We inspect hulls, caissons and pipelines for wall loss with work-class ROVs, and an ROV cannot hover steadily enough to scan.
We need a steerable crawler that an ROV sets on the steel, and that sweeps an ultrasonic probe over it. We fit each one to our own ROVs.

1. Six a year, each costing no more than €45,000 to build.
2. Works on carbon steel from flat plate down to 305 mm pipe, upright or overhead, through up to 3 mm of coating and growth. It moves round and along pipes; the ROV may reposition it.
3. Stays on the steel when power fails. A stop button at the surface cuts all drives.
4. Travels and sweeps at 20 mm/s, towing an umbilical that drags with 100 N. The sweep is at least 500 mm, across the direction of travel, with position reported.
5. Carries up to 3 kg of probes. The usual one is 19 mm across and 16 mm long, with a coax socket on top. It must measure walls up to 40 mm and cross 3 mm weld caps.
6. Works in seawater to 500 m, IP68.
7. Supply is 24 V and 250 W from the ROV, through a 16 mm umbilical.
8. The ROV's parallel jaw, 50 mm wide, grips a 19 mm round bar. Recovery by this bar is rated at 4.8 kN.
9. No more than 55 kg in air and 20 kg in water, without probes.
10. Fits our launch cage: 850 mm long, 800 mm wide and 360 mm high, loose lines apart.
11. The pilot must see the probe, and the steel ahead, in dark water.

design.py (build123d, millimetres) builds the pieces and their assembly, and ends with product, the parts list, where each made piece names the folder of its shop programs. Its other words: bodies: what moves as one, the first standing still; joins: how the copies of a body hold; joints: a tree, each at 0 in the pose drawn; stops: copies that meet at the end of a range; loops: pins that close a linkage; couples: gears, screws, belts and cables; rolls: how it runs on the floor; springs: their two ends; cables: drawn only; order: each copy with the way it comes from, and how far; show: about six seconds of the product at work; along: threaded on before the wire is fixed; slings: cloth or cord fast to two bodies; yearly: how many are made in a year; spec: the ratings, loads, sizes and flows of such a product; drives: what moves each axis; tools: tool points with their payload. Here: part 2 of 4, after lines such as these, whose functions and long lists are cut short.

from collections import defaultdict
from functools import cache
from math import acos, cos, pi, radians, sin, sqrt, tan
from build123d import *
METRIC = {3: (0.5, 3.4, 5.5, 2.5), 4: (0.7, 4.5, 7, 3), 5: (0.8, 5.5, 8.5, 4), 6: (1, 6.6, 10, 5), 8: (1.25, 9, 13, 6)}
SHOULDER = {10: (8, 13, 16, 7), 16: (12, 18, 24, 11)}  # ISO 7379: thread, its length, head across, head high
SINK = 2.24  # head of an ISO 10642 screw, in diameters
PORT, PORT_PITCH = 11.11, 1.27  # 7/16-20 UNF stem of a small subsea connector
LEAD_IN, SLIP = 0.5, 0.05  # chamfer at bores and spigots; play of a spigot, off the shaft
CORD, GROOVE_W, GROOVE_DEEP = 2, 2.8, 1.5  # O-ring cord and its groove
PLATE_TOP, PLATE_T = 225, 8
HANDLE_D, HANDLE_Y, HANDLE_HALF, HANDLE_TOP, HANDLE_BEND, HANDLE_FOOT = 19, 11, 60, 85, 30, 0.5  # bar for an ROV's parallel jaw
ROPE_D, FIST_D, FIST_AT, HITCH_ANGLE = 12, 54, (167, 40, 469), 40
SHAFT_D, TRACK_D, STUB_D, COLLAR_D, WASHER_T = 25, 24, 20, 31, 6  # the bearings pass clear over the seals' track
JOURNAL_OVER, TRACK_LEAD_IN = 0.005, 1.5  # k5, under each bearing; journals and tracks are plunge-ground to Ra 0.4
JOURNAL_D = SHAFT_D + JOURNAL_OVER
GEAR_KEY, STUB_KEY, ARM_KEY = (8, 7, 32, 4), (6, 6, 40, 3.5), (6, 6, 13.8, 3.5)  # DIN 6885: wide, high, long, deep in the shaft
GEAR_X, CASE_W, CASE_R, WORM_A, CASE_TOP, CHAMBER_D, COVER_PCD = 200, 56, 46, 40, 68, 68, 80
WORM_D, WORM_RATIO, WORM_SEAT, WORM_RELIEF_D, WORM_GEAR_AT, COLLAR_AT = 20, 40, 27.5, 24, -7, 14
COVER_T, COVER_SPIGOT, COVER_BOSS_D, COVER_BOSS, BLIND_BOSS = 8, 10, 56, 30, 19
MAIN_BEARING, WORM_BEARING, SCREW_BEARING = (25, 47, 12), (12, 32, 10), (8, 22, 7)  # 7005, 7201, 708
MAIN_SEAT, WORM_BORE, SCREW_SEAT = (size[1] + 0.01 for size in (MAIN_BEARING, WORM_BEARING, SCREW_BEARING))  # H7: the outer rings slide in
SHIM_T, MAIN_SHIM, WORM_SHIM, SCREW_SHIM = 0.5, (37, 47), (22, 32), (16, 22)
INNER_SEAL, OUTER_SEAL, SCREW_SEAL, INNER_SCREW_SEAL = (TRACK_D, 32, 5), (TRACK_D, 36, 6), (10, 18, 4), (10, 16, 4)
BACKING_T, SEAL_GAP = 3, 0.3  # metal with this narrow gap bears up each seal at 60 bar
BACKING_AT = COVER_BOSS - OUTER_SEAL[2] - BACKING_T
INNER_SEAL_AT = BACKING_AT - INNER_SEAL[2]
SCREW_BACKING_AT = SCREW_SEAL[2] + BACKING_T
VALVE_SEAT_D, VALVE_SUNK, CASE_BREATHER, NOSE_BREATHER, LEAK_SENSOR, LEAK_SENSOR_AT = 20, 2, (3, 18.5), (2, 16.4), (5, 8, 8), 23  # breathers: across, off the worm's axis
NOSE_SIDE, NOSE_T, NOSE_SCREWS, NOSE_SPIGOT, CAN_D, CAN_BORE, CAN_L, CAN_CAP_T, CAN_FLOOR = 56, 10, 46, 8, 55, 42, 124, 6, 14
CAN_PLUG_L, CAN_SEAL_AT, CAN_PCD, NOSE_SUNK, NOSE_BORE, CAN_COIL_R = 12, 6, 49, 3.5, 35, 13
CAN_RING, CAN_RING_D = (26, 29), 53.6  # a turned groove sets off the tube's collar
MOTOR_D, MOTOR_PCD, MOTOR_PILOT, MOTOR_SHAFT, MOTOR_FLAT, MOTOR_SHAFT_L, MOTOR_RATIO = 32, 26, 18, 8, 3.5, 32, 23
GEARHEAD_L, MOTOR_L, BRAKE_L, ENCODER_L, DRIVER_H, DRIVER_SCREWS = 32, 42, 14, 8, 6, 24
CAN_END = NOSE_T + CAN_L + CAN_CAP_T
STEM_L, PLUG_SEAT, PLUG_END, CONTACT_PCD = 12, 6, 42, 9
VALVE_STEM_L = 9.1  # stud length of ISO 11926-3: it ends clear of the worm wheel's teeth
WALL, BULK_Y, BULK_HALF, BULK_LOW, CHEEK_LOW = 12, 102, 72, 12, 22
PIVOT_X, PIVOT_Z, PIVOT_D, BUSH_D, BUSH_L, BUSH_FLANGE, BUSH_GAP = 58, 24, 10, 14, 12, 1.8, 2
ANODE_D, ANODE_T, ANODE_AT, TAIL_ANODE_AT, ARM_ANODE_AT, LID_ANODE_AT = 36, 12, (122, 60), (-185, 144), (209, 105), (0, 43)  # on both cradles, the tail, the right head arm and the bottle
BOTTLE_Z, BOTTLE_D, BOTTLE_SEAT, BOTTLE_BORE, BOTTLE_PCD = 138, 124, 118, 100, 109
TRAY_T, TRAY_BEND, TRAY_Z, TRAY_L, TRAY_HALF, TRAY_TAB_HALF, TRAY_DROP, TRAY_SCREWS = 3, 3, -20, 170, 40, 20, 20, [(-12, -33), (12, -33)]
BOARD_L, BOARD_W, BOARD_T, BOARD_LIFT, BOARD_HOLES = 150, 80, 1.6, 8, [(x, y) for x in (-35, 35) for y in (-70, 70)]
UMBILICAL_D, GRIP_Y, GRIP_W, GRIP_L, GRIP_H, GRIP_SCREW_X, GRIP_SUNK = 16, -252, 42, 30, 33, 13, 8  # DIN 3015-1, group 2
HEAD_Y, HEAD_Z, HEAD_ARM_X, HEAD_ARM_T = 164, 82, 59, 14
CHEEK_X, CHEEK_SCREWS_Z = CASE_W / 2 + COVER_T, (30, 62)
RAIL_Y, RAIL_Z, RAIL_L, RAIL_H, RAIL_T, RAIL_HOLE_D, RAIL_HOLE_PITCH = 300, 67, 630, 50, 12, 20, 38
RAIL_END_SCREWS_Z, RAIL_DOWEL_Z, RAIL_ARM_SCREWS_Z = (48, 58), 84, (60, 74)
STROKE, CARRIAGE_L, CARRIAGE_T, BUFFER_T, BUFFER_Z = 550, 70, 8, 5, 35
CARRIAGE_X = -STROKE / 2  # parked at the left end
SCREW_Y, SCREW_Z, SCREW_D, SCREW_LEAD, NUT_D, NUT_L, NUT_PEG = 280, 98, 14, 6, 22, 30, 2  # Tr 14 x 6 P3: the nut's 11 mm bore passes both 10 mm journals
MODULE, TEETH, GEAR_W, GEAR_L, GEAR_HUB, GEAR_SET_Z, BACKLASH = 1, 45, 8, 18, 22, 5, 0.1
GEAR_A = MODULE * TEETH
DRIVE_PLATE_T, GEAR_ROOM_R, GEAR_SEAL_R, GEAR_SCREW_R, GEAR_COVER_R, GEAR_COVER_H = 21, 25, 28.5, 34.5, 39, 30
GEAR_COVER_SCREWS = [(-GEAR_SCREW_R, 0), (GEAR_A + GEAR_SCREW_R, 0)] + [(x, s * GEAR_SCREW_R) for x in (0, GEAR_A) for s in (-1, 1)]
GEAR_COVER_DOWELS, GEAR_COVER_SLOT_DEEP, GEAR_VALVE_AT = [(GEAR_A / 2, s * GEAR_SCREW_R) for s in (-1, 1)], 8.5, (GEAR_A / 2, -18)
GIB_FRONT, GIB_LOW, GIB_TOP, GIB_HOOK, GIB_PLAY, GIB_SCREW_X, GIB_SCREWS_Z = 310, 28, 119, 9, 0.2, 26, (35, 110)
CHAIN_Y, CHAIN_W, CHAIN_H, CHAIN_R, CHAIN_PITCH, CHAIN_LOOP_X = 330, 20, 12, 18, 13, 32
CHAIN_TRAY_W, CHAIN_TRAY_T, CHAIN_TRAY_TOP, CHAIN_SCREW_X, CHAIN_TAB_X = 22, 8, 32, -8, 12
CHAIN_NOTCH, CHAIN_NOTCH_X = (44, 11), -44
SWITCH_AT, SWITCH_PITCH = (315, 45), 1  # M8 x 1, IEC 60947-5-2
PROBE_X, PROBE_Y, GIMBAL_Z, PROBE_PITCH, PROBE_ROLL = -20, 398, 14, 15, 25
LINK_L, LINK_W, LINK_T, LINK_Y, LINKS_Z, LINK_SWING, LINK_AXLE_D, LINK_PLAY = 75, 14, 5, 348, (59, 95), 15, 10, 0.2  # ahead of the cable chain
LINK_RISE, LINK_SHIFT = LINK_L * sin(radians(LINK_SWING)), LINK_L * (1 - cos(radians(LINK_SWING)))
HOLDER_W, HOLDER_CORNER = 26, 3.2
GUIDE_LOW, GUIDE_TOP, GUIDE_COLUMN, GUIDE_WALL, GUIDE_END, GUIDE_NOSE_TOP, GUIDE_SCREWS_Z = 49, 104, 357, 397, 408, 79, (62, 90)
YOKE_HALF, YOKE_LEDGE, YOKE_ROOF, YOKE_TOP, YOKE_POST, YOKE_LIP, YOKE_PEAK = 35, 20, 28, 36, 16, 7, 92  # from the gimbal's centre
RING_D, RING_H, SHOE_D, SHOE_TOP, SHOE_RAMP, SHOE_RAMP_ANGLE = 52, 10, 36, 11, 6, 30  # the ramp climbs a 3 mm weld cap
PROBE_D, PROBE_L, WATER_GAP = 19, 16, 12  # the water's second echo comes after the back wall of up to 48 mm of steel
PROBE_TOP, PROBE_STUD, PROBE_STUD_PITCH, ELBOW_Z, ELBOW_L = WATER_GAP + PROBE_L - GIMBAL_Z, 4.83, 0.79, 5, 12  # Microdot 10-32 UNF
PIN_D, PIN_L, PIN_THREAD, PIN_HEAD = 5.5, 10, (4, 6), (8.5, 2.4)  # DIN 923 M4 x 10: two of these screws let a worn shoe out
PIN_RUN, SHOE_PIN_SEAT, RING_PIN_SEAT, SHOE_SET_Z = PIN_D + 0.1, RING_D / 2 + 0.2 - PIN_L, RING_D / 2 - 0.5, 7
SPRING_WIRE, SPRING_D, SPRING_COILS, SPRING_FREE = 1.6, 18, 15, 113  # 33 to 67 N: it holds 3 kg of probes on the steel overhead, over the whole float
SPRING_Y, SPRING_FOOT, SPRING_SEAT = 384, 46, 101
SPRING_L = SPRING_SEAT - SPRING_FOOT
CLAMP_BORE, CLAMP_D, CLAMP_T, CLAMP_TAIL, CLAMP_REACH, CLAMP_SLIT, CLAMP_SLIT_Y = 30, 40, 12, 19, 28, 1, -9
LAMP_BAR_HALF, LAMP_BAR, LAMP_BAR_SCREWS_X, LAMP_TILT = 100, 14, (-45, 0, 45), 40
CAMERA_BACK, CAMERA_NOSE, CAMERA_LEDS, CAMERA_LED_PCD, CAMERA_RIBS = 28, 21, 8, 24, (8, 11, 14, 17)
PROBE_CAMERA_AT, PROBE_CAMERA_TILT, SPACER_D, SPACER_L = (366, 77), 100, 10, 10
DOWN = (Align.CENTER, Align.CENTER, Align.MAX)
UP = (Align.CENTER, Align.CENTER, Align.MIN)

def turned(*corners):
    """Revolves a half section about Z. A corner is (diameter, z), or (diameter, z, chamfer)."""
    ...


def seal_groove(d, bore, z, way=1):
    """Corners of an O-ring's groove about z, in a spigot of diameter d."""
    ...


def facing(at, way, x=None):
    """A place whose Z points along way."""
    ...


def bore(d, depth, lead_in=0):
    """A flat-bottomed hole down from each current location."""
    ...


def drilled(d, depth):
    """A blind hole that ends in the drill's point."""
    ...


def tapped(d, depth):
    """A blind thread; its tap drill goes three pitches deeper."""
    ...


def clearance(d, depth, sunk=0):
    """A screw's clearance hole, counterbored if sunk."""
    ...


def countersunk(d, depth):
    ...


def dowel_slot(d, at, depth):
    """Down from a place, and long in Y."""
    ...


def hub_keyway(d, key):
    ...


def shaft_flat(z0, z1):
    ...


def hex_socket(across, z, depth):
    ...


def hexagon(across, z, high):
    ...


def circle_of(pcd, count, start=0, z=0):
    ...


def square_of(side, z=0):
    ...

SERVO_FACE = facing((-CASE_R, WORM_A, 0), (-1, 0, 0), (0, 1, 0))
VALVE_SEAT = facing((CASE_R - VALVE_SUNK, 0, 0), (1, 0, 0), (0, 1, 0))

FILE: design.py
def cover_inside():
    """What both covers share: the seat of bearing and shim, spigot with its groove, and flange."""
    spigot, seat, wide = CHAMBER_D - SLIP, MAIN_SEAT, MAIN_BEARING[2]
    return [(40, wide + 1), (40, wide + SHIM_T), (seat, wide + SHIM_T), (seat, -COVER_SPIGOT, 1), (spigot, -COVER_SPIGOT, 1), *seal_groove(spigot, CHAMBER_D, -5), (spigot, 0),
            (2 * CASE_R, 0, LEAD_IN), (2 * CASE_R, COVER_T, LEAD_IN), (COVER_BOSS_D - SLIP, COVER_T)]


def make_seal_cover():
    """The inner seal lies on its rib, the outer one on the backing ring, which has a step of its own."""
    with BuildPart() as cover:
        turned(*cover_inside(), (COVER_BOSS_D - SLIP, COVER_BOSS, 1), (OUTER_SEAL[1], COVER_BOSS, LEAD_IN), (OUTER_SEAL[1], BACKING_AT), (INNER_SEAL[1], BACKING_AT, LEAD_IN),
               (INNER_SEAL[1], INNER_SEAL_AT), (TRACK_D + SEAL_GAP, INNER_SEAL_AT), (TRACK_D + SEAL_GAP, MAIN_BEARING[2] + 1))
        with Locations(*circle_of(COVER_PCD, 4, 45, COVER_T)):
            clearance(5, COVER_T)
    return cover.part


def make_backing_ring(seal=OUTER_SEAL):
    inside, outside = seal[0] + SEAL_GAP, seal[1] - SLIP
    with BuildPart() as ring:
        turned((inside, 0, 0.1), (outside, 0, 0.3), (outside, BACKING_T, 0.3), (inside, BACKING_T, 0.1))
    return ring.part


def make_small_backing_ring():
    return make_backing_ring(SCREW_SEAL)


def make_blind_cover():
    with BuildPart() as cover:
        turned(*cover_inside(), (COVER_BOSS_D - SLIP, BLIND_BOSS, 2), (0, BLIND_BOSS), (0, MAIN_BEARING[2] + 1))
        with Locations(*circle_of(COVER_PCD, 4, 45, COVER_T)):
            clearance(5, COVER_T)
    return cover.part


CAN_SCREWS = circle_of(CAN_PCD, 4, 45)


def can_plug(z, way):
    """From a shoulder at z: the spigot that is pushed into the tube, with its groove."""
    land = CAN_BORE - SLIP
    return [(land, z), *seal_groove(land, CAN_BORE, z + way * CAN_SEAL_AT, way), (land, z + way * CAN_PLUG_L, LEAD_IN)]


def make_servo_nose():
    """Z = 0 is the mounting face; the motor lies toward +Z."""
    spigot = CAN_BORE - SLIP
    with BuildPart() as nose:
        turned((MOTOR_PILOT, 0), (MOTOR_PILOT, 0.5 - NOSE_SPIGOT), (24, 0.5 - NOSE_SPIGOT), (24, -NOSE_SPIGOT), (spigot, -NOSE_SPIGOT, LEAD_IN), *seal_groove(spigot, CAN_BORE, -NOSE_SPIGOT / 2), (spigot, 0),
               *can_plug(NOSE_T, 1), (NOSE_BORE, NOSE_T + CAN_PLUG_L, LEAD_IN), (NOSE_BORE, 0))
        with BuildSketch():
            RectangleRounded(NOSE_SIDE, NOSE_SIDE, 6)
            Circle(NOSE_BORE / 2 + 1, mode=Mode.SUBTRACT)
        extrude(amount=NOSE_T)
        with Locations((-NOSE_BREATHER[1], 0)):
            bore(NOSE_BREATHER[0], NOSE_SPIGOT)
        with Locations(*square_of(NOSE_SCREWS, NOSE_T)):
            clearance(4, NOSE_T)
        with Locations(*[facing(p, (0, 0, -1)) for p in circle_of(MOTOR_PCD, 4, 45, -NOSE_SPIGOT)]):
            bore(3.4, NOSE_SPIGOT)
            bore(6, NOSE_SUNK)
        with Locations(*[facing(p, (0, 0, -1)) for p in CAN_SCREWS]):
            bore(3.4, NOSE_T)
            bore(6, NOSE_SUNK)
    return nose.part


def make_servo_tube():
    """Of the same alloy as its nose and cap, so that no galvanic cell lies at the seals."""
    with BuildPart() as tube:
        ring = [(CAN_D, CAN_RING[0]), (CAN_RING_D, CAN_RING[0]), (CAN_RING_D, CAN_RING[1]), (CAN_D, CAN_RING[1])]
        turned((CAN_BORE, 0, 1), (CAN_D, 0, LEAD_IN), *ring, (CAN_D, CAN_L, LEAD_IN), (CAN_BORE, CAN_L, 1))
        with Locations(facing((0, 0, 0), (0, 0, -1), (1, 0, 0)), (0, 0, CAN_L)):
            with Locations(*CAN_SCREWS):
                tapped(3, 8)
    return tube.part


def make_servo_cap():
    with BuildPart() as cap:
        floor = CAN_CAP_T - CAN_FLOOR
        turned((0, CAN_CAP_T), (CAN_D, CAN_CAP_T, LEAD_IN), (CAN_D, 0, LEAD_IN), *can_plug(0, -1), (32, -CAN_PLUG_L), (32, floor), (0, floor))
        with Locations((0, 0, CAN_CAP_T)):
            bore(PORT, CAN_FLOOR)
            with Locations(*CAN_SCREWS):
                clearance(3, CAN_CAP_T)
    return cap.part


# ---------------------------------------------------------------- Raster head


def make_head_cheek():
    """Drawn from the side, about the head's shaft."""
    back = BULK_Y - HEAD_Y
    with BuildPart() as cheek:
        with BuildSketch() as side:
            Circle(CASE_R)
            Polygon((back, CHEEK_LOW - HEAD_Z), (-20, CHEEK_LOW - HEAD_Z), (18, -38), (0, -10), (back, -10), align=None)
            fillet(side.vertices().filter_by(lambda v: back + 1 < v.X < CASE_R - 1), 7)
        extrude(amount=WALL / 2, both=True)
        with Locations((0, 0, WALL / 2)):
            bore(COVER_BOSS_D, WALL, LEAD_IN)
            with Locations(*circle_of(COVER_PCD, 4, 45)):
                clearance(5, WALL)
        with Locations(*[facing((back, z - HEAD_Z, 0), (-1, 0, 0)) for z in CHEEK_SCREWS_Z]):
            tapped(5, 11)
    return cheek.part


def make_head_arm():
    """Drawn from the side, about the head's shaft: it arches over to the back of the rail."""
    end, top, low = RAIL_Y - RAIL_T / 2 - HEAD_Y, RAIL_Z + 13 - HEAD_Z, RAIL_Z - 13 - HEAD_Z
    with BuildPart() as arm:
        with BuildSketch() as side:
            with BuildLine():
                ThreePointArc((-8, 14), (44, 34), (94, top))
                Polyline((94, top), (end, top), (end, low), (82, low))
                ThreePointArc((82, low), (46, 13), (8, -6))
                Line((8, -6), (-8, 14))
            make_face()
            Circle(20)
            fillet(side.vertices().filter_by(lambda v: v.X < end - 1 and abs(v.Y) > 0.1), 7)
        extrude(amount=HEAD_ARM_T / 2, both=True)
        with Locations((0, 0, HEAD_ARM_T / 2)):
            bore(STUB_D, HEAD_ARM_T, LEAD_IN)
            with Locations((ARM_ANODE_AT[0] - HEAD_Y, ARM_ANODE_AT[1] - HEAD_Z)):
                bore(6, HEAD_ARM_T)
        hub_keyway(STUB_D, ARM_KEY)
        with Locations(*[facing((end, z - HEAD_Z, 0), (1, 0, 0)) for z in RAIL_ARM_SCREWS_Z]):
            tapped(5, 14)
    return arm.part


def make_rail():
    """X along it, Y the height, +Z toward the front."""
    with BuildPart() as rail:
        Box(RAIL_L, RAIL_H, RAIL_T)
        with Locations((0, 0, RAIL_T / 2)):
            with Locations(*[(s * (100 + k * RAIL_HOLE_PITCH), 0) for s in (-1, 1) for k in range(5)], *[(k * RAIL_HOLE_PITCH, 0) for k in (-1, 0, 1)]):
                bore(RAIL_HOLE_D, RAIL_T)
            with Locations(*[(s * (HEAD_ARM_X + HEAD_ARM_T / 2), z - RAIL_Z) for s in (-1, 1) for z in RAIL_ARM_SCREWS_Z]):
                countersunk(5, RAIL_T)
        for s in (-1, 1):
            with Locations(*[facing((s * RAIL_L / 2, z - RAIL_Z, 0), (s, 0, 0)) for z in RAIL_END_SCREWS_Z]):
                tapped(5, 15)
            with Locations(facing((s * RAIL_L / 2, RAIL_DOWEL_Z - RAIL_Z, 0), (s, 0, 0))):
                drilled(4, 9)
    return rail.part


TRAY_SCREWS_AT = [(CHAIN_Y + s * 5.5, CHAIN_TRAY_TOP - CHAIN_TRAY_T / 2) for s in (-1, 1)]


def end_plate_holes(thick):
    """What both end plates share: screws of the rail and the chain's tray, and the buffer's stem."""
    with Locations((-SCREW_Y, -SCREW_Z)):
        with Locations(*[(RAIL_Y, z) for z in RAIL_END_SCREWS_Z]):
            clearance(5, thick)
        with Locations(*TRAY_SCREWS_AT):
            clearance(4, thick)
        with Locations((RAIL_Y, BUFFER_Z)):
            bore(4, thick)


def make_idle_plate():
    """Drawn from the side, about the lead screw; Z = 0 is its outer face. The chain's loop runs out over its low foot."""
    with BuildPart() as plate:
        with BuildSketch() as side:
            Polygon((-15, 15), (-15, -12), (8, -78), (64, -78), (64, -65), (34, -65), (30, 15), align=None)
            fillet(side.vertices().filter_by(lambda v: v.X < 31), 7)
            fillet(side.vertices().filter_by(lambda v: v.X > 33), 4)
        extrude(amount=-WALL)
        with Locations(facing((0, 0, -WALL), (0, 0, -1))):
            bore(BUSH_D, WALL, LEAD_IN)
        with Locations((RAIL_Y - SCREW_Y, RAIL_DOWEL_Z - SCREW_Z)):
            bore(4, WALL)
        end_plate_holes(WALL)
    return plate.part


def make_drive_plate():
    """Drawn from the side, about the lead screw; Z = 0 faces the rail and carries the servo."""
    with BuildPart() as plate:
        with BuildSketch() as side:
            with Locations((-GEAR_A / 2, 0)):
                SlotCenterToCenter(GEAR_A, 2 * GEAR_COVER_R)
            Polygon((-12, -30), (8, -78), (64, -78), (64, -58), (34, -10), align=None)
            fillet(side.vertices().filter_by(lambda v: v.Y < -1 and v.X > 1 - GEAR_A), 7)
        extrude(amount=-DRIVE_PLATE_T)
        end_plate_holes(DRIVE_PLATE_T)
        bore(SCREW_SEAL[1], SCREW_BACKING_AT, LEAD_IN)
        bore(INNER_SCREW_SEAL[1], SCREW_BACKING_AT + INNER_SCREW_SEAL[2])
        bore(SCREW_SEAL[0] + SEAL_GAP, DRIVE_PLATE_T)
        with Locations(facing((0, 0, -DRIVE_PLATE_T), (0, 0, -1))):
            bore(SCREW_SEAT, SCREW_BEARING[2], LEAD_IN)
            bore(14, SCREW_BEARING[2] + 0.5)
        with Locations((RAIL_Y - SCREW_Y, RAIL_DOWEL_Z - SCREW_Z)):
            drilled(4, 9)
        with Locations((SWITCH_AT[0] - SCREW_Y, SWITCH_AT[1] - SCREW_Z)):
            bore(8, DRIVE_PLATE_T)
        with Locations((-GEAR_A, 0)):
            bore(CAN_BORE, DRIVE_PLATE_T, 1)
            with Locations(*square_of(NOSE_SCREWS)):
                tapped(4, 7)
            with Locations(*GEAR_COVER_SCREWS, *GEAR_COVER_DOWELS):
                bore(4, DRIVE_PLATE_T)
    return plate.part


def make_gear_cover():
    """About the servo's axis; Z = 0 is its sealing face."""
    with BuildPart() as cover:
        with BuildSketch():
            SlotCenterPoint((GEAR_A / 2, 0), (0, 0), 2 * GEAR_COVER_R)
        extrude(amount=-GEAR_COVER_H)
        chamfer(cover.edges().group_by(Axis.Z)[0], 1)
        with BuildSketch():
            SlotCenterPoint((GEAR_A / 2, 0), (0, 0), 2 * GEAR_ROOM_R)
        extrude(amount=-GEAR_L, mode=Mode.SUBTRACT)
        with BuildSketch():
            SlotCenterPoint((GEAR_A / 2, 0), (0, 0), 2 * GEAR_SEAL_R + GROOVE_W)
            SlotCenterPoint((GEAR_A / 2, 0), (0, 0), 2 * GEAR_SEAL_R - GROOVE_W, mode=Mode.SUBTRACT)
        extrude(amount=-GROOVE_DEEP, mode=Mode.SUBTRACT)
        with Locations((GEAR_A, 0, -GEAR_L)):
            bore(SCREW_SEAT, SCREW_BEARING[2] + SHIM_T, LEAD_IN)
            bore(16, SCREW_BEARING[2] + 1)
        with Locations(GEAR_VALVE_AT):
            bore(PORT, GEAR_COVER_H)
        with Locations((0, 0, -GEAR_L)):
            bore(16, 1)
        with Locations(*GEAR_COVER_SCREWS):
            clearance(4, GEAR_COVER_H)
        slot, hole = GEAR_COVER_DOWELS
        with Locations(hole):
            drilled(4, 9)
        dowel_slot(4, slot, GEAR_COVER_SLOT_DEEP)
    return cover.part


def make_spur_gear():
    """Involute, 20 degrees, with a set screw onto the shaft's flat."""
    pitch_r = MODULE * TEETH / 2
    base_r, root_r, tip_r = pitch_r * cos(radians(20)), pitch_r - 1.25 * MODULE, pitch_r + MODULE
    involute = lambda r: tan(acos(base_r / r)) - acos(base_r / r)
    half = lambda r: (pi * MODULE / 2 - BACKLASH) / 2 / pitch_r + involute(pitch_r) - involute(r)
    flank = lambda k, side: [(r * cos(a), r * sin(a)) for r in (root_r, pitch_r, tip_r) for a in [2 * pi * k / TEETH + side * half(r)]]
    with BuildPart() as gear:
        with BuildSketch(Plane.XY.offset(GEAR_L - 0.5 - GEAR_W)):
            with BuildLine():
                for k in range(TEETH):
                    rise, fall = flank(k, -1), flank(k, 1)[::-1]
                    ThreePointArc(*rise)
                    Line(rise[2], fall[0])
                    ThreePointArc(*fall)
                    Line(fall[2], flank(k + 1, -1)[0])
            make_face()
        extrude(amount=GEAR_W)
        turned((0, 0), (12, 0), (12, 0.5), (GEAR_HUB, 0.5, LEAD_IN), (GEAR_HUB, GEAR_L - 0.5), (12, GEAR_L - 0.5), (12, GEAR_L), (0, GEAR_L))
        with Locations((0, 0, GEAR_L)):
            bore(MOTOR_SHAFT, GEAR_L)
        with Locations(facing((GEAR_HUB / 2, 0, GEAR_SET_Z), (1, 0, 0))):
            bore(4, GEAR_HUB / 2)
    return gear.part


def make_chain_tray():
    with BuildPart() as tray:
        Box(RAIL_L, CHAIN_TRAY_W, CHAIN_TRAY_T, align=DOWN)
        with BuildSketch():  # the carriage's leads are laid in from the side, and come up through this notch
            with Locations((CHAIN_NOTCH_X, -CHAIN_TRAY_W / 2)):
                RectangleRounded(CHAIN_NOTCH[0], 2 * CHAIN_NOTCH[1], 5)
        extrude(amount=-CHAIN_TRAY_T, mode=Mode.SUBTRACT)
        with Locations((CHAIN_SCREW_X, 0)):
            bore(4, CHAIN_TRAY_T)
        with Locations(*[facing((s * RAIL_L / 2, y - CHAIN_Y, -CHAIN_TRAY_T / 2), (s, 0, 0)) for s in (-1, 1) for y, _ in TRAY_SCREWS_AT]):
            tapped(4, 10)
    return tray.part


CHAIN_LOW_Z = CHAIN_TRAY_TOP + CHAIN_H / 2
CHAIN_TOP_Z = CHAIN_LOW_Z + 2 * CHAIN_R


def make_carriage():
    """Seen from the front, with its heights; Z = 0 is the front face."""
    with BuildPart() as plate:
        with BuildSketch() as face:
            Polygon((-CARRIAGE_L / 2, GIB_LOW), (CARRIAGE_L / 2, GIB_LOW), (CARRIAGE_L / 2, GIB_TOP), (-CARRIAGE_L / 2, GIB_TOP), align=None)
            fillet(face.vertices(), 4)
        extrude(amount=-CARRIAGE_T)
        with Locations(*[(s * GIB_SCREW_X, z) for s in (-1, 1) for z in GIB_SCREWS_Z]):
            countersunk(5, CARRIAGE_T)
        with Locations(*[facing((-PROBE_X, z, -CARRIAGE_T), (0, 0, -1)) for z in GUIDE_SCREWS_Z]):
            countersunk(5, CARRIAGE_T)
        with Locations((-CHAIN_TAB_X, CHAIN_TOP_Z + 12)):
            bore(4, CARRIAGE_T)
    return plate.part


def make_gib(upper):
    """Hooks over an edge of the rail. Drawn from the side, about the rail's middle; the upper one carries the lead nut."""
    front, edge, side = GIB_FRONT - RAIL_Y, RAIL_H / 2 + GIB_PLAY, 1 if upper else -1
    back, far = (SCREW_Y - RAIL_Y - 15, GIB_TOP - RAIL_Z) if upper else (-14, RAIL_Z - GIB_LOW)
    with BuildPart() as gib:
        with BuildSketch() as section:
            with Locations(((back + front) / 2, side * (far + RAIL_H / 2 - GIB_HOOK) / 2)):
                Rectangle(front - back, far - RAIL_H / 2 + GIB_HOOK)
            Rectangle(RAIL_T + 2 * GIB_PLAY, 2 * edge, mode=Mode.SUBTRACT)
        extrude(amount=CARRIAGE_L / 2, both=True)
        with Locations(*[facing((front, GIB_SCREWS_Z[upper] - RAIL_Z, s * GIB_SCREW_X), (1, 0, 0)) for s in (-1, 1)]):
            tapped(5, 13)
        if upper:
            with Locations((SCREW_Y - RAIL_Y, SCREW_Z - RAIL_Z, CARRIAGE_L / 2)):
                bore(NUT_D, NUT_L, LEAD_IN)
                bore(SCREW_D + 4, CARRIAGE_L)
            with Locations(facing((SCREW_Y - RAIL_Y, far, (CARRIAGE_L - NUT_L) / 2), (0, 1, 0))):
                bore(5, GIB_TOP - SCREW_Z)
    return gib.part


def make_upper_gib():
    return make_gib(True)


def make_lower_gib():
    return make_gib(False)


def make_probe_guide():
    """Drawn from the side, about the probe's axis, with its heights. Its nose stops the yoke both ways."""
    back, under = GIB_FRONT + CARRIAGE_T, GIMBAL_Z + YOKE_TOP + LINK_RISE
    corners = [(back, GUIDE_LOW), (GUIDE_COLUMN, GUIDE_LOW), (GUIDE_COLUMN, under), (GUIDE_END, under), (GUIDE_END, GUIDE_NOSE_TOP), (GUIDE_WALL, GUIDE_NOSE_TOP), (GUIDE_WALL, GUIDE_TOP), (back, GUIDE_TOP)]
    with BuildPart() as guide:
        with BuildSketch() as side:
            Polygon(*[(y - PROBE_Y, z) for y, z in corners], align=None)
            fillet(side.vertices().filter_by(lambda v: back + 1 < v.X + PROBE_Y < GUIDE_END - 1), HOLDER_CORNER)
        extrude(amount=HOLDER_W / 2, both=True)
        with Locations(*[(LINK_Y - PROBE_Y, z, HOLDER_W / 2) for z in LINKS_Z]):
            bore(LINK_AXLE_D + 0.1, HOLDER_W, LEAD_IN)
        with Locations(facing((SPRING_Y - LINK_SHIFT / 2 - PROBE_Y, under, 0), (0, -1, 0))):  # wide enough for the links' arc
            bore(SPRING_D + 3, SPRING_SEAT - under)
        with Locations(*[facing((back - PROBE_Y, z, 0), (-1, 0, 0)) for z in GUIDE_SCREWS_Z]):
            tapped(5, 13)
        with Locations((PROBE_CAMERA_AT[0] - PROBE_Y, PROBE_CAMERA_AT[1], HOLDER_W / 2)):
            bore(5, HOLDER_W)
    return guide.part


def make_probe_link():
    """Z = 0 is its inner face."""
    with BuildPart() as link:
        with BuildSketch():
            SlotCenterToCenter(LINK_L, LINK_W)
        extrude(amount=LINK_T)
        with Locations((-LINK_L / 2, 0, LINK_T), (LINK_L / 2, 0, LINK_T)):
            countersunk(5, LINK_T)
    return link.part


LINK_X = HOLDER_W / 2 + LINK_PLAY


def make_link_axle():
    """Screwed between two links, it turns in the acetal."""
    with BuildPart() as axle:
        turned((5, -LINK_X), (LINK_AXLE_D, -LINK_X, 0.3), (LINK_AXLE_D, LINK_X, 0.3), (5, LINK_X))
    return axle.part


def make_camera_spacer():
    """Stands the probe's camera clear of the links."""
    with BuildPart() as spacer:
        turned((5.5, 0), (SPACER_D, 0, 0.3), (SPACER_D, SPACER_L, 0.3), (5.5, SPACER_L))
    return spacer.part


def make_probe_spring():
    with BuildPart() as spring:
        turned((SPRING_D - 2 * SPRING_WIRE, 0), (SPRING_D, 0), (SPRING_D, SPRING_L), (SPRING_D - 2 * SPRING_WIRE, SPRING_L))
    return spring.part


def make_probe_yoke():
    """Drawn from the side, about the gimbal's centre. The ledges in its legs stop the ring; its lip lands on the guide's nose."""
    roll, leg, lip = radians(PROBE_ROLL), RING_D / 2 + 0.5, GUIDE_NOSE_TOP + LINK_RISE - GIMBAL_Z
    ledge = sqrt((RING_D / 2 - LEAD_IN) ** 2 - YOKE_LEDGE ** 2) * sin(roll) + RING_H / 2 * cos(roll)
    half = [(YOKE_LEDGE, YOKE_ROOF), (YOKE_LEDGE, ledge), (leg, ledge), (leg, -7), (YOKE_HALF, -7)]
    post = [(YOKE_HALF, YOKE_PEAK), (YOKE_LIP, YOKE_PEAK), (YOKE_LIP, lip), (YOKE_POST, lip), (YOKE_POST, YOKE_TOP), (-YOKE_HALF, YOKE_TOP)]
    with BuildPart() as yoke:
        with BuildSketch() as side:
            Polygon(*half, *post, *[(-x, y) for x, y in half[::-1]], align=None)
            fillet(side.vertices().filter_by(lambda v: v.Y > ledge + 1 and abs(v.X) > YOKE_LIP + 1 or v.Y > 0 and abs(v.X) > YOKE_LEDGE + 1), HOLDER_CORNER)
        extrude(amount=HOLDER_W / 2, both=True)
        with Locations(*[(LINK_Y + LINK_L - PROBE_Y, z - GIMBAL_Z, HOLDER_W / 2) for z in LINKS_Z]):
            bore(LINK_AXLE_D + 0.1, HOLDER_W, LEAD_IN)
        with Locations(facing((SPRING_Y - PROBE_Y, YOKE_TOP, 0), (0, 1, 0))):
            bore(SPRING_D + 0.5, GIMBAL_Z + YOKE_TOP - SPRING_FOOT)
        with Locations(*[facing((s * YOKE_HALF, 0, 0), (s, 0, 0)) for s in (-1, 1)]):
            bore(PIN_RUN, YOKE_HALF - leg)
    return yoke.part


def pin_seat(outside, seat):
    """A pivot screw's shoulder is drawn down in a counterbore; its thread goes through."""
    bore(PIN_D, outside - seat)
    bore(PIN_THREAD[0], outside)


def make_gimbal_ring():
    """Its bore stops the shoe."""
    tilt = radians(PROBE_PITCH)
    inside = round((SHOE_D + RING_H * sin(tilt)) / cos(tilt), 1)
    with BuildPart() as ring:
        turned((inside, -RING_H / 2), (RING_D, -RING_H / 2, LEAD_IN), (RING_D, RING_H / 2, LEAD_IN), (inside, RING_H / 2))
        for s in (-1, 1):
            with Locations(facing((0, s * RING_D / 2, 0), (0, s, 0))):
                pin_seat(RING_D / 2, RING_PIN_SEAT)
            with Locations(facing((s * RING_D / 2, 0, 0), (s, 0, 0))):
                bore(PIN_RUN, 9)
    return ring.part


def make_probe_shoe():
    """Slides on the steel, and is changed when worn. The probe goes in from below, and the set screw fixes its water gap."""
    with BuildPart() as shoe:
        turned((PROBE_D + 0.1, -GIMBAL_Z, LEAD_IN), (SHOE_D - 2 * SHOE_RAMP, -GIMBAL_Z), (SHOE_D, SHOE_RAMP * tan(radians(SHOE_RAMP_ANGLE)) - GIMBAL_Z),
               (SHOE_D, SHOE_TOP, LEAD_IN), (PROBE_D + 0.1, SHOE_TOP, LEAD_IN))
        with Locations(*[facing((s * SHOE_D / 2, 0, 0), (s, 0, 0)) for s in (-1, 1)]):
            pin_seat(SHOE_D / 2, SHOE_PIN_SEAT)
        with Locations(facing((-SHOE_D / 2, 0, SHOE_SET_Z), (-1, 0, 0))):
            bore(3, SHOE_D / 2)
        with Locations(facing((0, SHOE_D / 2, WATER_GAP - GIMBAL_Z - 1), (0, 1, 0))):  # lets the air out of the water gap
            bore(3.5, SHOE_D / 2)
    return shoe.part


def make_clamp():
    """P-clamp of the cameras and lamps: one screw draws its slit shut, solid, and then holds its tilt."""
    foot = -CLAMP_D / 2
    with BuildPart() as clamp:
        with BuildSketch() as face:
            Circle(CLAMP_D / 2)
            with Locations((0, foot)):
                Rectangle(CLAMP_REACH + 8, CLAMP_TAIL, align=(Align.MIN, Align.MIN))
            fillet(face.vertices().sort_by_distance((CLAMP_D / 2, foot + CLAMP_TAIL))[0], 3)
            Circle((CLAMP_BORE + 0.1) / 2, mode=Mode.SUBTRACT)
            with Locations((0, CLAMP_SLIT_Y)):
                Rectangle(CLAMP_D, CLAMP_SLIT, align=(Align.MIN, Align.CENTER), mode=Mode.SUBTRACT)
        extrude(amount=CLAMP_T / 2, both=True)
        with Locations(facing((CLAMP_REACH, foot + CLAMP_TAIL, 0), (0, 1, 0))):
            clearance(5, CLAMP_TAIL)
    return clamp.part


def make_lamp_bar():
    """Z = 0 is its front face."""
    with BuildPart() as bar:
        Box(2 * LAMP_BAR_HALF, LAMP_BAR, LAMP_BAR, align=DOWN)
        with Locations(*[(x, 0) for x in LAMP_BAR_SCREWS_X]):
            clearance(5, LAMP_BAR)
        with Locations(*[facing((s * LAMP_BAR_HALF, 0, -LAMP_BAR / 2), (s, 0, 0)) for s in (-1, 1)]):
            tapped(5, 13)
    return bar.part


# ---------------------------------------------------------------- Bought parts


def shank(d, length):
    return [(0, -length), (d, -length, 0.1 * d)]


def make_cap_screw(d, length):
    head, key = METRIC[d][2:]
    with BuildPart() as screw:
        turned(*shank(d, length), (d, 0), (head, 0), (head, d, 0.1 * d), (0, d))
        hex_socket(key, d, 0.55 * d)
    return screw.part


def make_sunk_screw(d, length):
    with BuildPart() as screw:
        turned(*shank(d, length), (d, (1 - SINK) * d / 2), (SINK * d, 0), (0, 0))
        hex_socket(d - 2, 0, 0.4 * d)
    return screw.part

def make_set_screw(d, length):
    with BuildPart() as screw:
        turned(*shank(d, length), (d, 0), (0, 0))
        hex_socket(d / 2, 0, 0.39 * length)
    return screw.part


def make_shoulder_screw(d, length):
    """ISO 7379; Z = 0 is the end of its shoulder."""
    thread, thread_l, head, high = SHOULDER[d]
    with BuildPart() as screw:
        turned(*shank(thread, thread_l), (thread, 0), (d - 0.02, 0), (d - 0.02, length), (head, length), (head, length + high, 0.6), (0, length + high))
        hex_socket(d / 2, length + high, high / 2)
    return screw.part


def make_pivot_screw():
    """DIN 923; Z = 0 is the end of its shoulder."""
    head, high = PIN_HEAD
    with BuildPart() as screw:
        turned(*shank(*PIN_THREAD), (PIN_THREAD[0], 0), (PIN_D - 0.02, 0), (PIN_D - 0.02, PIN_L), (head, PIN_L), (head, PIN_L + high, 0.4), (0, PIN_L + high))
        with Locations((0, 0, PIN_L + high)):
            Box(head, 1.2, high / 2, align=DOWN, mode=Mode.SUBTRACT)
    return screw.part


def make_lock_nut():
    with BuildPart() as nut:
        hexagon(8, 0, 4.7)
        turned((0, 4.7), (7.5, 4.7), (6.4, 6.2), (0, 6.2))
        Hole(2.5)
    return nut.part


def make_ring(inside, outside, high):
    with BuildPart() as ring:
        turned((inside, 0), (outside, 0), (outside, high), (inside, high))
    return ring.part


def make_shim(size):
    return make_ring(size[0], size[1] - 0.1, SHIM_T)


def make_dowel(d, length):
    with BuildPart() as pin:
        turned((0, 0), (d, 0, 0.1 * d), (d, length, 0.1 * d), (0, length))
    return pin.part


def make_key(key, square_end=False):
    with BuildPart() as feather:
        with BuildSketch(Plane.YZ):
            SlotOverall(key[2], key[0], rotation=90)
            if square_end:
                Rectangle(key[0], key[2] / 2, align=(Align.CENTER, Align.MIN))
        extrude(amount=key[1])
    return feather.part


def make_bearing_ring(size, outer):
    # The row of balls is drawn as a rib of the inner ring
    inside, outside, wide = size
    split, balls = inside + 0.32 * (outside - inside), inside + 0.6 * (outside - inside)
    row = lambda gap: [(split + gap, 0.3 * wide - gap / 2), (balls + gap, 0.3 * wide - gap / 2), (balls + gap, 0.7 * wide + gap / 2), (split + gap, 0.7 * wide + gap / 2)]
    with BuildPart() as ring:
        if outer:
            land = outside - 0.3 * (outside - inside)
            turned((split + 0.1, 0.3), (land, 0.3), (land, 0), (outside, 0, 0.3), (outside, wide, 0.3), (land, wide), (land, wide - 0.3), (split + 0.1, wide - 0.3), *row(0.1)[::-1])
        else:
            turned((inside, 0, 0.3), (split, 0), *row(0), (split, wide), (inside, wide, 0.3))
    return ring.part


def make_shaft_seal(size):
    inside, outside, wide = size
    with BuildPart() as seal:
        turned((inside + 0.6, 0), (outside, 0, 0.3), (outside, wide), (outside - 2.4, wide), (outside - 2.4, 2), (inside + 3, 2), (inside + 3, wide - 1), (inside, wide - 1), (inside, wide - 3))
    return seal.part


def make_o_ring(inside):
    with BuildPart() as ring:
        Torus((inside + CORD) / 2, CORD / 2)
    return ring.part


def make_cover_o_ring():
    """Laid in the oval groove of the gear cover."""
    with BuildPart() as ring:
        with BuildSketch(mode=Mode.PRIVATE) as oval:
            SlotCenterPoint((GEAR_A / 2, 0), (0, 0), 2 * GEAR_SEAL_R)
        way = oval.wire()
        with BuildSketch(Plane(way @ 0, z_dir=way % 0)):
            Circle(CORD / 2)
        sweep(path=way)
    return ring.part


def make_worm():
    """With a D-bore for the gearhead's shaft at +Z."""
    # Drawn at its pitch diameter
    end, journal = WORM_SEAT + WORM_BEARING[2] - 0.5, WORM_BEARING[0] + JOURNAL_OVER
    with BuildPart() as worm:
        half = [(WORM_D, 18, 1), (17, 18), (17, WORM_SEAT), (journal, WORM_SEAT), (journal, end, LEAD_IN), (0, end)]
        turned(*half, *[(c[0], -c[1], *c[2:]) for c in half[::-1]])
        with BuildSketch(Plane.XY.offset(end)):
            Circle(MOTOR_SHAFT / 2)
            with Locations((MOTOR_FLAT, 0)):
                Rectangle(5, 10, align=(Align.MIN, Align.CENTER), mode=Mode.SUBTRACT)
        extrude(amount=-25, mode=Mode.SUBTRACT)
    return worm.part


def make_worm_wheel():
    """Its hub fills the shaft between collar and bearing."""
    # Drawn at its pitch diameter
    rim = 2 * WORM_A - WORM_D - 0.4
    with BuildPart() as wheel:
        turned((SHAFT_D, -CASE_W / 2, LEAD_IN), (COLLAR_D, -CASE_W / 2), (COLLAR_D, -CASE_W / 2 + 1), (42, -CASE_W / 2 + 1), (42, -9), (rim, -9, 2), (rim, 9, 2), (42, 9), (42, COLLAR_AT), (SHAFT_D, COLLAR_AT, LEAD_IN))
        hub_keyway(SHAFT_D, GEAR_KEY)
    return wheel.part


MOTOR_AT, BRAKE_AT, ENCODER_AT = GEARHEAD_L, GEARHEAD_L + MOTOR_L, GEARHEAD_L + MOTOR_L + BRAKE_L
DRIVER_AT = ENCODER_AT + ENCODER_L
GEARHEAD_SCREWS = circle_of(MOTOR_PCD, 4, 45)


def make_gearhead():
    with BuildPart() as case:
        turned((8.05, -2), (MOTOR_PILOT - 0.02, -2, 0.3), (MOTOR_PILOT - 0.02, 0), (MOTOR_D, 0, 0.3), (MOTOR_D, MOTOR_AT), (24, MOTOR_AT), (24, 10), (8.05, 10))
        with Locations(*[facing(p, (0, 0, -1)) for p in GEARHEAD_SCREWS]):
            bore(3, 7)
    return case.part


def make_gearhead_shaft():
    with BuildPart() as shaft:
        turned((0, -MOTOR_SHAFT_L), (MOTOR_SHAFT - 0.02, -MOTOR_SHAFT_L, LEAD_IN), (MOTOR_SHAFT - 0.02, 10.05), (23, 10.05), (23, 24), (0, 24))
        shaft_flat(-MOTOR_SHAFT_L, -6)
    return shaft.part


def make_stator():
    with BuildPart() as stator:
        turned((4.05, MOTOR_AT), (MOTOR_D, MOTOR_AT, 0.3), (MOTOR_D, BRAKE_AT, 0.3), (4.05, BRAKE_AT), (4.05, BRAKE_AT - 5), (17, BRAKE_AT - 5), (17, MOTOR_AT + 5), (4.05, MOTOR_AT + 5))
    return stator.part


def make_rotor():
    """Pinion, magnets, brake disc and encoder magnet on one shaft."""
    steps = [(8, 24.5, MOTOR_AT - 1), (16, MOTOR_AT + 5.05, BRAKE_AT - 5.05), (24, BRAKE_AT + 1, BRAKE_AT + 3), (8, ENCODER_AT + 1, ENCODER_AT + 3)]
    with BuildPart() as rotor:
        turned((0, steps[0][1]), *[c for d, a, b in steps for c in ((4, a), (d, a), (d, b), (4, b))][1:-1], (0, steps[-1][2]))
    return rotor.part


def make_brake():
    with BuildPart() as brake:
        turned((25, BRAKE_AT), (MOTOR_D, BRAKE_AT, 0.3), (MOTOR_D, ENCODER_AT, 0.3), (6, ENCODER_AT), (6, BRAKE_AT + 3.2), (25, BRAKE_AT + 3.2))
    return brake.part


def make_encoder():
    with BuildPart() as encoder:
        turned((12, ENCODER_AT), (MOTOR_D, ENCODER_AT, 0.3), (MOTOR_D, DRIVER_AT, 0.3), (0, DRIVER_AT), (0, ENCODER_AT + 4), (12, ENCODER_AT + 4))
        with Locations(*circle_of(DRIVER_SCREWS, 2, 0, DRIVER_AT)):
            bore(3, 6)
    return encoder.part


def make_driver():
    """Round servo amplifier on two spacers, with its keyed socket."""
    with BuildPart() as driver:
        with Locations((0, 0, DRIVER_H)):
            Cylinder(18, 1.6, align=DOWN)
            Box(12, 5, 5, align=UP)
            with GridLocations(7, 20, 2, 2):
                Box(5, 6, 1.2, align=UP)
        with Locations(*circle_of(DRIVER_SCREWS, 2, 0, DRIVER_H)):
            Cylinder(3, DRIVER_H, align=DOWN)
            bore(3.2, DRIVER_H)
    return driver.part


def make_leak_sensor():
    """Lies on the gearhead, at the mouth of the nose's breather."""
    with BuildPart() as sensor:
        with Locations((-MOTOR_D / 2, 0, LEAK_SENSOR_AT)):
            Box(*LEAK_SENSOR, align=UP)
        Cylinder(MOTOR_D / 2 + 0.02, MOTOR_AT, align=UP, mode=Mode.SUBTRACT)
    return sensor.part


def contacts(count):
    """On the mating face; a single one is the core of a coax."""
    return circle_of(CONTACT_PCD * (count > 1), count, 0, 20)


def make_socket(stem, size, count):
    """Keyed bulkhead connector with its face O-ring; Z = 0 bears on the cap."""
    with BuildPart() as socket:
        turned(*shank(stem, STEM_L), (stem, 0), (size, 0), (size, 20, LEAD_IN), (0, 20))
        hexagon(size + 2, 0, PLUG_SEAT)
        with Locations(*contacts(count)):
            bore(1.6, 6)
    return socket.part


def make_plug(size, count):
    """Moulded plug with its locking sleeve."""
    with BuildPart() as plug:
        turned((size, PLUG_SEAT + 3), (size + 5, PLUG_SEAT + 3, LEAD_IN), (size + 5, 28, 1.5), (size, 28), (size - 3, PLUG_END), (0, PLUG_END), (0, 20), (size, 20))
        with Locations(*contacts(count)):
            Cylinder(0.75, 5, align=DOWN)
    return plug.part


def make_depth_sensor():
    with BuildPart() as sensor:
        turned(*shank(PORT, STEM_L), (PORT, 0), (15, 0), (15, 14, 1), (5, 14), (5, 11), (0, 11))
        hexagon(17, 0, PLUG_SEAT)
    return sensor.part


def make_relief_valve():
    """Lets out what has seeped into a housing at depth, and takes the hose of the vacuum test; its poppet is pulled by hand before a cover is undone."""
    with BuildPart() as valve:
        turned(*shank(PORT, VALVE_STEM_L), (PORT, 0), (14, 0), (14, 11, 1), (5, 11), (5, 13), (9, 13), (9, 15, LEAD_IN), (0, 15))
        hexagon(16, 0, PLUG_SEAT)
    return valve.part


def make_camera():
    with BuildPart() as camera:
        ribs = [c for z in CAMERA_RIBS for c in ((CLAMP_BORE, z - 1), (CLAMP_BORE - 2, z), (CLAMP_BORE, z + 1))]
        turned((0, -34), (7, -34), (10, -CAMERA_BACK), (CLAMP_BORE, -CAMERA_BACK, 3), *ribs, (CLAMP_BORE, CAMERA_NOSE, 1), (19, CAMERA_NOSE), (19, CAMERA_NOSE - 2), (0, CAMERA_NOSE - 3))
        with Locations(*circle_of(CAMERA_LED_PCD, CAMERA_LEDS, 0, CAMERA_NOSE)):
            bore(3, 0.8)
    return camera.part


def make_lamp():
    with BuildPart() as lamp:
        seam = [(44, 43.2), (42.4, 44), (44, 44.8)]  # of the bezel
        turned((0, -34), (8, -34), (12, -18), (CLAMP_BORE, -18, 3), (CLAMP_BORE, 18), (44, 34), *seam, (44, 56, 1.5), (34, 56), (34, 53), (0, 53))
        hexagon(16, -24, 6)
    return lamp.part


def make_probe():
    with BuildPart() as probe:
        turned((0, PROBE_TOP - PROBE_L), (PROBE_D, PROBE_TOP - PROBE_L, LEAD_IN), (PROBE_D, PROBE_TOP, 1), (PROBE_STUD, PROBE_TOP), (PROBE_STUD, PROBE_TOP + 4), (0, PROBE_TOP + 4))
    return probe.part


def make_probe_plug():
    """Z = 0 bears on the probe; the coax leaves toward -X."""
    with BuildPart() as plug:
        turned((PROBE_STUD, 0), (7, 0, 0.3), (7, ELBOW_Z + 3, LEAD_IN), (0, ELBOW_Z + 3), (0, 4), (PROBE_STUD, 4))
        with Locations(facing((-2.5, 0, ELBOW_Z), (-1, 0, 0))):
            Cylinder(2.5, ELBOW_L - 2.5, align=UP)
    return plug.part


def make_home_switch():
    with BuildPart() as switch:
        turned((0, 3), (8, 3, LEAD_IN), (8, -DRIVE_PLATE_T - 10), (5, -DRIVE_PLATE_T - 14), (0, -DRIVE_PLATE_T - 14))
        hexagon(12, -DRIVE_PLATE_T - 4, 4)
    return switch.part


def make_buffer():
    with BuildPart() as buffer:
        turned((0, -8), (4.2, -8, LEAD_IN), (4.2, 0), (10, 0), (10, BUFFER_T, 1), (0, BUFFER_T))
    return buffer.part


def make_lead_screw():
    """Z = 0 is the left end of the rail."""
    # Its thread is drawn plain
    start, shoulder, journal = -DRIVE_PLATE_T - GEAR_L - SCREW_BEARING[2], SCREW_BEARING[2] - DRIVE_PLATE_T, SCREW_BEARING[0] + JOURNAL_OVER
    with BuildPart() as screw:
        turned((0, start), (journal, start, LEAD_IN), (journal, shoulder), (SCREW_SEAL[0], shoulder, 0.3), (SCREW_SEAL[0], 2), (SCREW_D, 2, LEAD_IN),
               (SCREW_D, RAIL_L - 3, LEAD_IN), (PIVOT_D, RAIL_L - 3), (PIVOT_D, RAIL_L + BUSH_L, 1), (0, RAIL_L + BUSH_L))
        shaft_flat(-DRIVE_PLATE_T - GEAR_L + 2, -DRIVE_PLATE_T - 1)
    return screw.part


def make_lead_nut():
    """The gib's set screw stands in its cross hole as a peg."""
    with BuildPart() as nut:
        add(make_ring(SCREW_D + 0.1, NUT_D - 0.02, NUT_L))
        with Locations(facing((0, NUT_D / 2, NUT_L / 2), (0, 1, 0))):
            bore(5.1, NUT_PEG)
    return nut.part


def make_anode():
    with BuildPart() as anode:
        turned((6.6, 0), (ANODE_D, 0), (ANODE_D - 4, ANODE_T), (11, ANODE_T), (11, 6), (6.6, 6))
    return anode.part


def make_umbilical_grip():
    # Its two halves, which the screws draw onto the jacket, are one block here
    with BuildPart() as grip:
        Box(GRIP_W, GRIP_L, GRIP_H, align=UP)
        chamfer(grip.edges().group_by(Axis.Z)[-1], 1)
        with Locations(facing((0, GRIP_L / 2, GRIP_H / 2), (0, 1, 0))):
            bore(UMBILICAL_D, GRIP_L)
        with Locations((-GRIP_SCREW_X, 0, GRIP_H), (GRIP_SCREW_X, 0, GRIP_H)):
            clearance(6, GRIP_H, GRIP_SUNK)
    return grip.part


def make_cable_chain():
    """Origin at its fixed end, on the tray. It rolls forward as the carriage runs out."""
    moving, high = CARRIAGE_X + CHAIN_TAB_X + 8, CHAIN_H / 2
    with BuildPart() as chain:
        for thick, wide, mode in ((CHAIN_H, CHAIN_W, Mode.ADD), (CHAIN_H - 3, CHAIN_W - 4, Mode.SUBTRACT)):
            with BuildSketch(Plane.XZ):
                with Locations((CHAIN_LOOP_X - 200, high + CHAIN_R)):
                    SlotCenterToCenter(400, 2 * CHAIN_R + thick)
                    SlotCenterToCenter(400, 2 * CHAIN_R - thick, mode=Mode.SUBTRACT)
                Rectangle(500, high + CHAIN_R, align=(Align.MAX, Align.MIN), mode=Mode.SUBTRACT)
                with Locations((moving, 0)):
                    Rectangle(500, 100, align=(Align.MAX, Align.MIN), mode=Mode.SUBTRACT)
            extrude(amount=wide / 2, both=True, mode=mode)
        with Locations(*[(moving + (k + 1) * CHAIN_PITCH, 0, high + 2 * CHAIN_R) for k in range(int((CHAIN_LOOP_X - moving) / CHAIN_PITCH))]):
            Box(5, CHAIN_W - 4, CHAIN_H + 1, mode=Mode.SUBTRACT)
        Box(2 * -CHAIN_SCREW_X, CHAIN_W, 1.5, align=(Align.MAX, Align.CENTER, Align.MIN))  # bracket of the fixed end
        with Locations((CHAIN_SCREW_X, 0, 1.5)):
            clearance(4, 1.5)
        face = GIB_FRONT + CARRIAGE_T - CHAIN_Y
        with Locations((moving - 14, face, 2 * CHAIN_R)):  # bracket of the moving end
            Box(20, 3, 24, align=(Align.MIN, Align.MIN, Align.MIN))
        with Locations(facing((CARRIAGE_X + CHAIN_TAB_X, face + 3, high + 2 * CHAIN_R + 12), (0, 1, 0))):
            clearance(4, 3)
    return chain.part


def hitch_place(angle):
    """On the handle's right bend; Z runs along the bar and X points out of the bend."""
    centre = Vector(HANDLE_HALF - HANDLE_BEND, HANDLE_Y, PLATE_TOP + HANDLE_TOP - HANDLE_BEND)
    out = Vector(cos(radians(angle)), 0, sin(radians(angle)))
    return facing(centre + out * HANDLE_BEND, (-out.Z, 0, out.X), out)


def make_rope():
    """Two turns round the handle, a knot, and the tail that the ROV grabs."""
    # The lay of the rope is drawn as beads
    turn = (HANDLE_D + ROPE_D) / 2
    knot = (hitch_place(HITCH_ANGLE) * Pos(turn + 5, 0, 0)).position
    tail = Vector(FIST_AT) - knot
    with BuildPart() as rope:
        with Locations(hitch_place(HITCH_ANGLE - 13), hitch_place(HITCH_ANGLE + 13)):
            Torus(turn, ROPE_D / 2)
        with Locations(facing(knot, tail)):
            beads = [c for k in range(14) for c in ((ROPE_D - 2, 14 + 12 * k), (ROPE_D, 18 + 12 * k), (ROPE_D, 22 + 12 * k))]
            with BuildPart(mode=Mode.PRIVATE) as laid:
                turned((0, -7), (12, -7), (22, -1), (22, 8), *beads, (ROPE_D - 1, tail.length - 14), (ROPE_D - 1, tail.length), (0, tail.length))
            add(laid.part)
    return rope.part


def make_monkey_fist():
    """Three sets of three turns round a float."""
    with BuildPart() as wrap:
        with BuildSketch(Plane.XZ):
            for k in (-1, 0, 1):
                with Locations((FIST_D / 2 - 6 - 1.5 * abs(k), 10.5 * k)):
                    Circle(6)
            Rectangle(FIST_D / 2 - 7, 30, align=(Align.MIN, Align.CENTER))
        revolve(axis=Axis.Z)
    with BuildPart() as fist:
        add(wrap.part)
        add(scale(wrap.part, 0.97, mode=Mode.PRIVATE), rotation=(90, 0, 17))
        add(scale(wrap.part, 0.94, mode=Mode.PRIVATE), rotation=(0, 90, 23))
        bore(ROPE_D + 0.1, FIST_D)
    return fist.part


# ---------------------------------------------------------------- Where each copy stands, and the order of assembly

# Screws go in with medium thread locker; gear cases, lips and O-rings are packed with marine grease.
# Threads and the seats of screw heads are masked in anodising, so the screws bond every housing and lid to an anode.
# But for the tail's upper screw, the bottle and its lids meet the chassis only on anodised faces, and have an anode of their own.

places, bodies, joins, groups = defaultdict(list), defaultdict(list), [], []
X, Y, Z = Vector(1, 0, 0), Vector(0, 1, 0), Vector(0, 0, 1)
FLIP = Rot(180, 0, 0)


def way_of(place):
    return place.z_axis.direction


def rounded(vector):
    return [round(v, 4) + 0.0 for v in vector]


def side_on(x, y, z):
    """For pieces that are drawn from the side."""
    return facing((x, y, z), X, Y)


def stand(piece, body, *spots):
    """Stands copies of a piece on a body, and gives their names."""
    names = [f"{piece}-{len(places[piece]) + k + 1}" for k in range(len(spots))]
    places[piece] += spots
    bodies[body] += names
    return names


class Bench:
    """The steps that build one unit."""

    def __init__(self, name=None):
        self.name, self.steps = name, []

    def step(self, names, way, travel):
        self.steps.append({"put": names, "from": rounded(way), "travel": travel} if self.steps else {"put": names})

    def put(self, piece, body, spots, way=None, travel=60, join=None):
        """Copies come down their own Z, unless a way is given; join is (copy, kind)."""
        spots = spots if isinstance(spots, list) else [spots]
        names = stand(piece, body, *spots)
        self.step(names, way or way_of(spots[0]), travel)
        joins.extend([name, *join] for name in names if join)
        return names[0]

    def slip(self, piece, body, spot, *path, join=None):
        """Puts a copy in by several straight moves, given from its place outward."""
        names = stand(piece, body, spot)
        self.steps.append({"put": names, "path": [rounded(move) for move in path]})
        joins.extend([name, *join] for name in names if join)
        return names[0]

    def screws(self, piece, body, place, spots, travel=60):
        return self.put(piece, body, [place * Pos(*p) for p in spots], travel=travel)

    def bearing(self, name, bodies_in_out, place, way, shaft, travel=60):
        rings = [stand(f"{name} {ring} ring", body, place)[0] for ring, body in zip(("inner", "outer"), bodies_in_out)]
        self.step(rings, way, travel)
        joins.append([rings[0], shaft, "press"])

    def fit(self, unit, way, travel):
        groups.append({"group": unit.name, "steps": unit.steps})
        self.step([f"@{unit.name}"], way, travel)

    def hook(self, unit, *path):
        """Fits a unit by several straight moves, given from its place outward."""
        groups.append({"group": unit.name, "steps": unit.steps})
        self.steps.append({"put": [f"@{unit.name}"], "path": [rounded(move) for move in path]})


def servo(bench, axis, body, place):
    """A sealed servo on its seat. Gives its copies that the drive and the couples name.
    The socket's leads reach out of the tube's open end and are plugged to the amplifier there; then the tube is pushed home without turning."""
    can, shell, back = Bench(f"{axis} servo"), Bench(f"{axis} servo shell"), way_of(place)
    can.put("Servo nose", body, place)
    can.put("O-ring 39x2", body, place * Pos(0, 0, -NOSE_SPIGOT / 2), -back, 20)
    can.put("O-ring 39x2", body, place * Pos(0, 0, NOSE_T + CAN_SEAL_AT), back, 20)
    owners = {"Gearhead": body, "Gearhead shaft": f"{axis} input", "Motor stator": body, "Motor rotor": f"{axis} rotor", "Brake": body, "Encoder": body}
    unit = {piece: stand(piece, owner, place)[0] for piece, owner in owners.items()}
    can.step(list(unit.values()), back, 80)
    can.screws("Screw M3x10", body, place * Pos(0, 0, NOSE_SUNK - NOSE_SPIGOT) * FLIP, GEARHEAD_SCREWS)
    can.put("Leak sensor", body, place, -place.x_axis.direction, 15, (unit["Gearhead"], "glue"))
    can.put("Servo driver", body, place * Pos(0, 0, DRIVER_AT))
    can.screws("Screw M3x10", body, place, circle_of(DRIVER_SCREWS, 2, 0, DRIVER_AT + DRIVER_H))
    shell.put("Servo cap", body, place * Pos(0, 0, NOSE_T + CAN_L))
    shell.put("O-ring 39x2", body, place * Pos(0, 0, NOSE_T + CAN_L - CAN_SEAL_AT), -back, 20)
    shell.put("Connector socket", body, place * Pos(0, 0, CAN_END))
    shell.put("Servo tube", body, place * Pos(0, 0, NOSE_T), -back, 30)
    shell.screws("Screw M3x12", body, place * Pos(0, 0, CAN_END), CAN_SCREWS)
    can.fit(shell, back, 130)
    can.screws("Screw M3x12", body, place * Pos(0, 0, NOSE_SUNK) * FLIP, CAN_SCREWS)
    bench.fit(can, back, 60)
    bench.screws("Screw M4x16", body, place, square_of(NOSE_SCREWS, NOSE_T), 170)
    bench.put("Connector plug", body, place * Pos(0, 0, CAN_END))
    return unit


def cover(bench, name, piece, body, place):
    """A cover of the gear case with its O-ring, shim and seals; it slides over its bearing."""
    unit, out = Bench(name), way_of(place)
    seat = unit.put(piece, body, place)
    unit.put("O-ring 65x2", body, place * Pos(0, 0, -5), -out, 20)
    unit.put("Shim 37x47", body, place * Pos(0, 0, MAIN_BEARING[2]), -out, 30)
    if piece == "Seal cover":
        unit.put("Inner shaft seal", body, place * Pos(0, 0, INNER_SEAL_AT), join=(seat, "press"))
        unit.put("Backing ring", body, place * Pos(0, 0, BACKING_AT))
        unit.put("Outer shaft seal", body, place * Pos(0, 0, BACKING_AT + BACKING_T), join=(seat, "press"))
    bench.fit(unit, out, 130)


def worm_drive(bench, axis, body, turning, case, shaft_piece, shaft_place, far_cover):
    """Gear case, worm, output shaft and covers. The bearings are pressed onto their shafts by the inner rings, on the bench."""
    bench.put("Gear case", body, case)
    bench.put("Relief valve", body, case * VALVE_SEAT)
    seat = case * SERVO_FACE
    worm, middle, back = Bench(f"{axis} worm"), seat * Pos(0, 0, -CASE_R), way_of(seat)
    screw = worm.put("Worm", f"{axis} input", middle)
    for z, way in ((-WORM_SEAT - WORM_BEARING[2], -back), (WORM_SEAT, back)):
        worm.bearing("Bearing 7201", (f"{axis} input", body), middle * Pos(0, 0, z), way, screw)
    bench.fit(worm, back, 100)
    bench.put("Shim 22x32", body, middle * Pos(0, 0, WORM_SEAT + WORM_BEARING[2]), travel=20)
    output, out = Bench(f"{axis} shaft"), way_of(shaft_place)
    shaft = output.put(shaft_piece, turning, shaft_place)
    output.put("Key 8x7x32", turning, shaft_place * Pos(JOURNAL_D / 2 - GEAR_KEY[3], 0, WORM_GEAR_AT), shaft_place.x_axis.direction, 20, (shaft, "press"))
    wheel = output.put("Worm wheel", turning, shaft_place, -out, 100)
    ends = {"near": shaft_place * Pos(0, 0, CASE_W / 2), "far": shaft_place * FLIP * Pos(0, 0, CASE_W / 2)}
    for end in ends.values():
        output.bearing("Bearing 7005", (turning, body), end, way_of(end), shaft, 110)
    bench.fit(output, out, 120)
    for (name, end), piece in zip(ends.items(), ("Seal cover", far_cover)):
        cover(bench, f"{axis} {name} cover", piece, body, end)
    return {"seat": seat, "Worm": screw, "Worm wheel": wheel, "shaft": shaft}


def held_by_washer(bench, body, place):
    bench.put("Shaft washer", body, place)
    bench.put("Sunk screw M6x20", body, place * Pos(0, 0, WASHER_T))


def anode(bench, body, place):
    """Its screw bonds it to the bare thread."""
    bench.put("Anode", body, place)
    bench.put("Screw M6x16", body, place * Pos(0, 0, 6))


def clamped(bench, piece, body, at, out, tilt, tail, screw="Screw M5x30"):
    """A camera or lamp in its P-clamp, looking down by tilt. Gives its place."""
    look, across = Vector(0, cos(radians(tilt)), -sin(radians(tilt))), Vector(0, sin(radians(tilt)), cos(radians(tilt))) * tail
    centre = Vector(at) + out * CLAMP_D / 2 - across * CLAMP_REACH
    unit = Bench(f"{piece} {len(places[piece]) + 1}".lower())
    held = unit.put(piece, body, facing(centre, look, X))
    unit.put("Clamp", body, facing(centre, across.cross(out), across), -look, 50, (held, "clamp"))
    bench.fit(unit, out, 40)
    bench.put("Washer M5", body, facing(Vector(at) + out * CLAMP_TAIL, out), travel=30)
    bench.put(screw, body, facing(Vector(at) + out * (CLAMP_TAIL + 1), out), travel=45)
    return facing(centre, look, X)


SIDES = {"right": 1, "left": -1}
COVER_SCREWS = circle_of(COVER_PCD, 4, 45)
main, trains, tyres, eyes, beams, stop_screws = Bench(), {}, {}, {}, {}, {}

# The bottle and the front bulkhead
FRONT, REAR = facing((0, BULK_Y, 0), Y, -X), facing((0, -BULK_Y, 0), -Y, X)
FRONT_LID, REAR_LID = (wall * Pos(0, BOTTLE_Z, 0) for wall in (FRONT, REAR))
TRAY = Pos(0, 0, BOTTLE_Z + TRAY_Z)
BOARD = TRAY * Pos(0, 0, BOARD_LIFT)
FRONT_KINDS, REAR_KINDS = ("Lamp", "Coax", "Connector", "Camera"), ("Connector", "Connector", "Connector", "Camera")
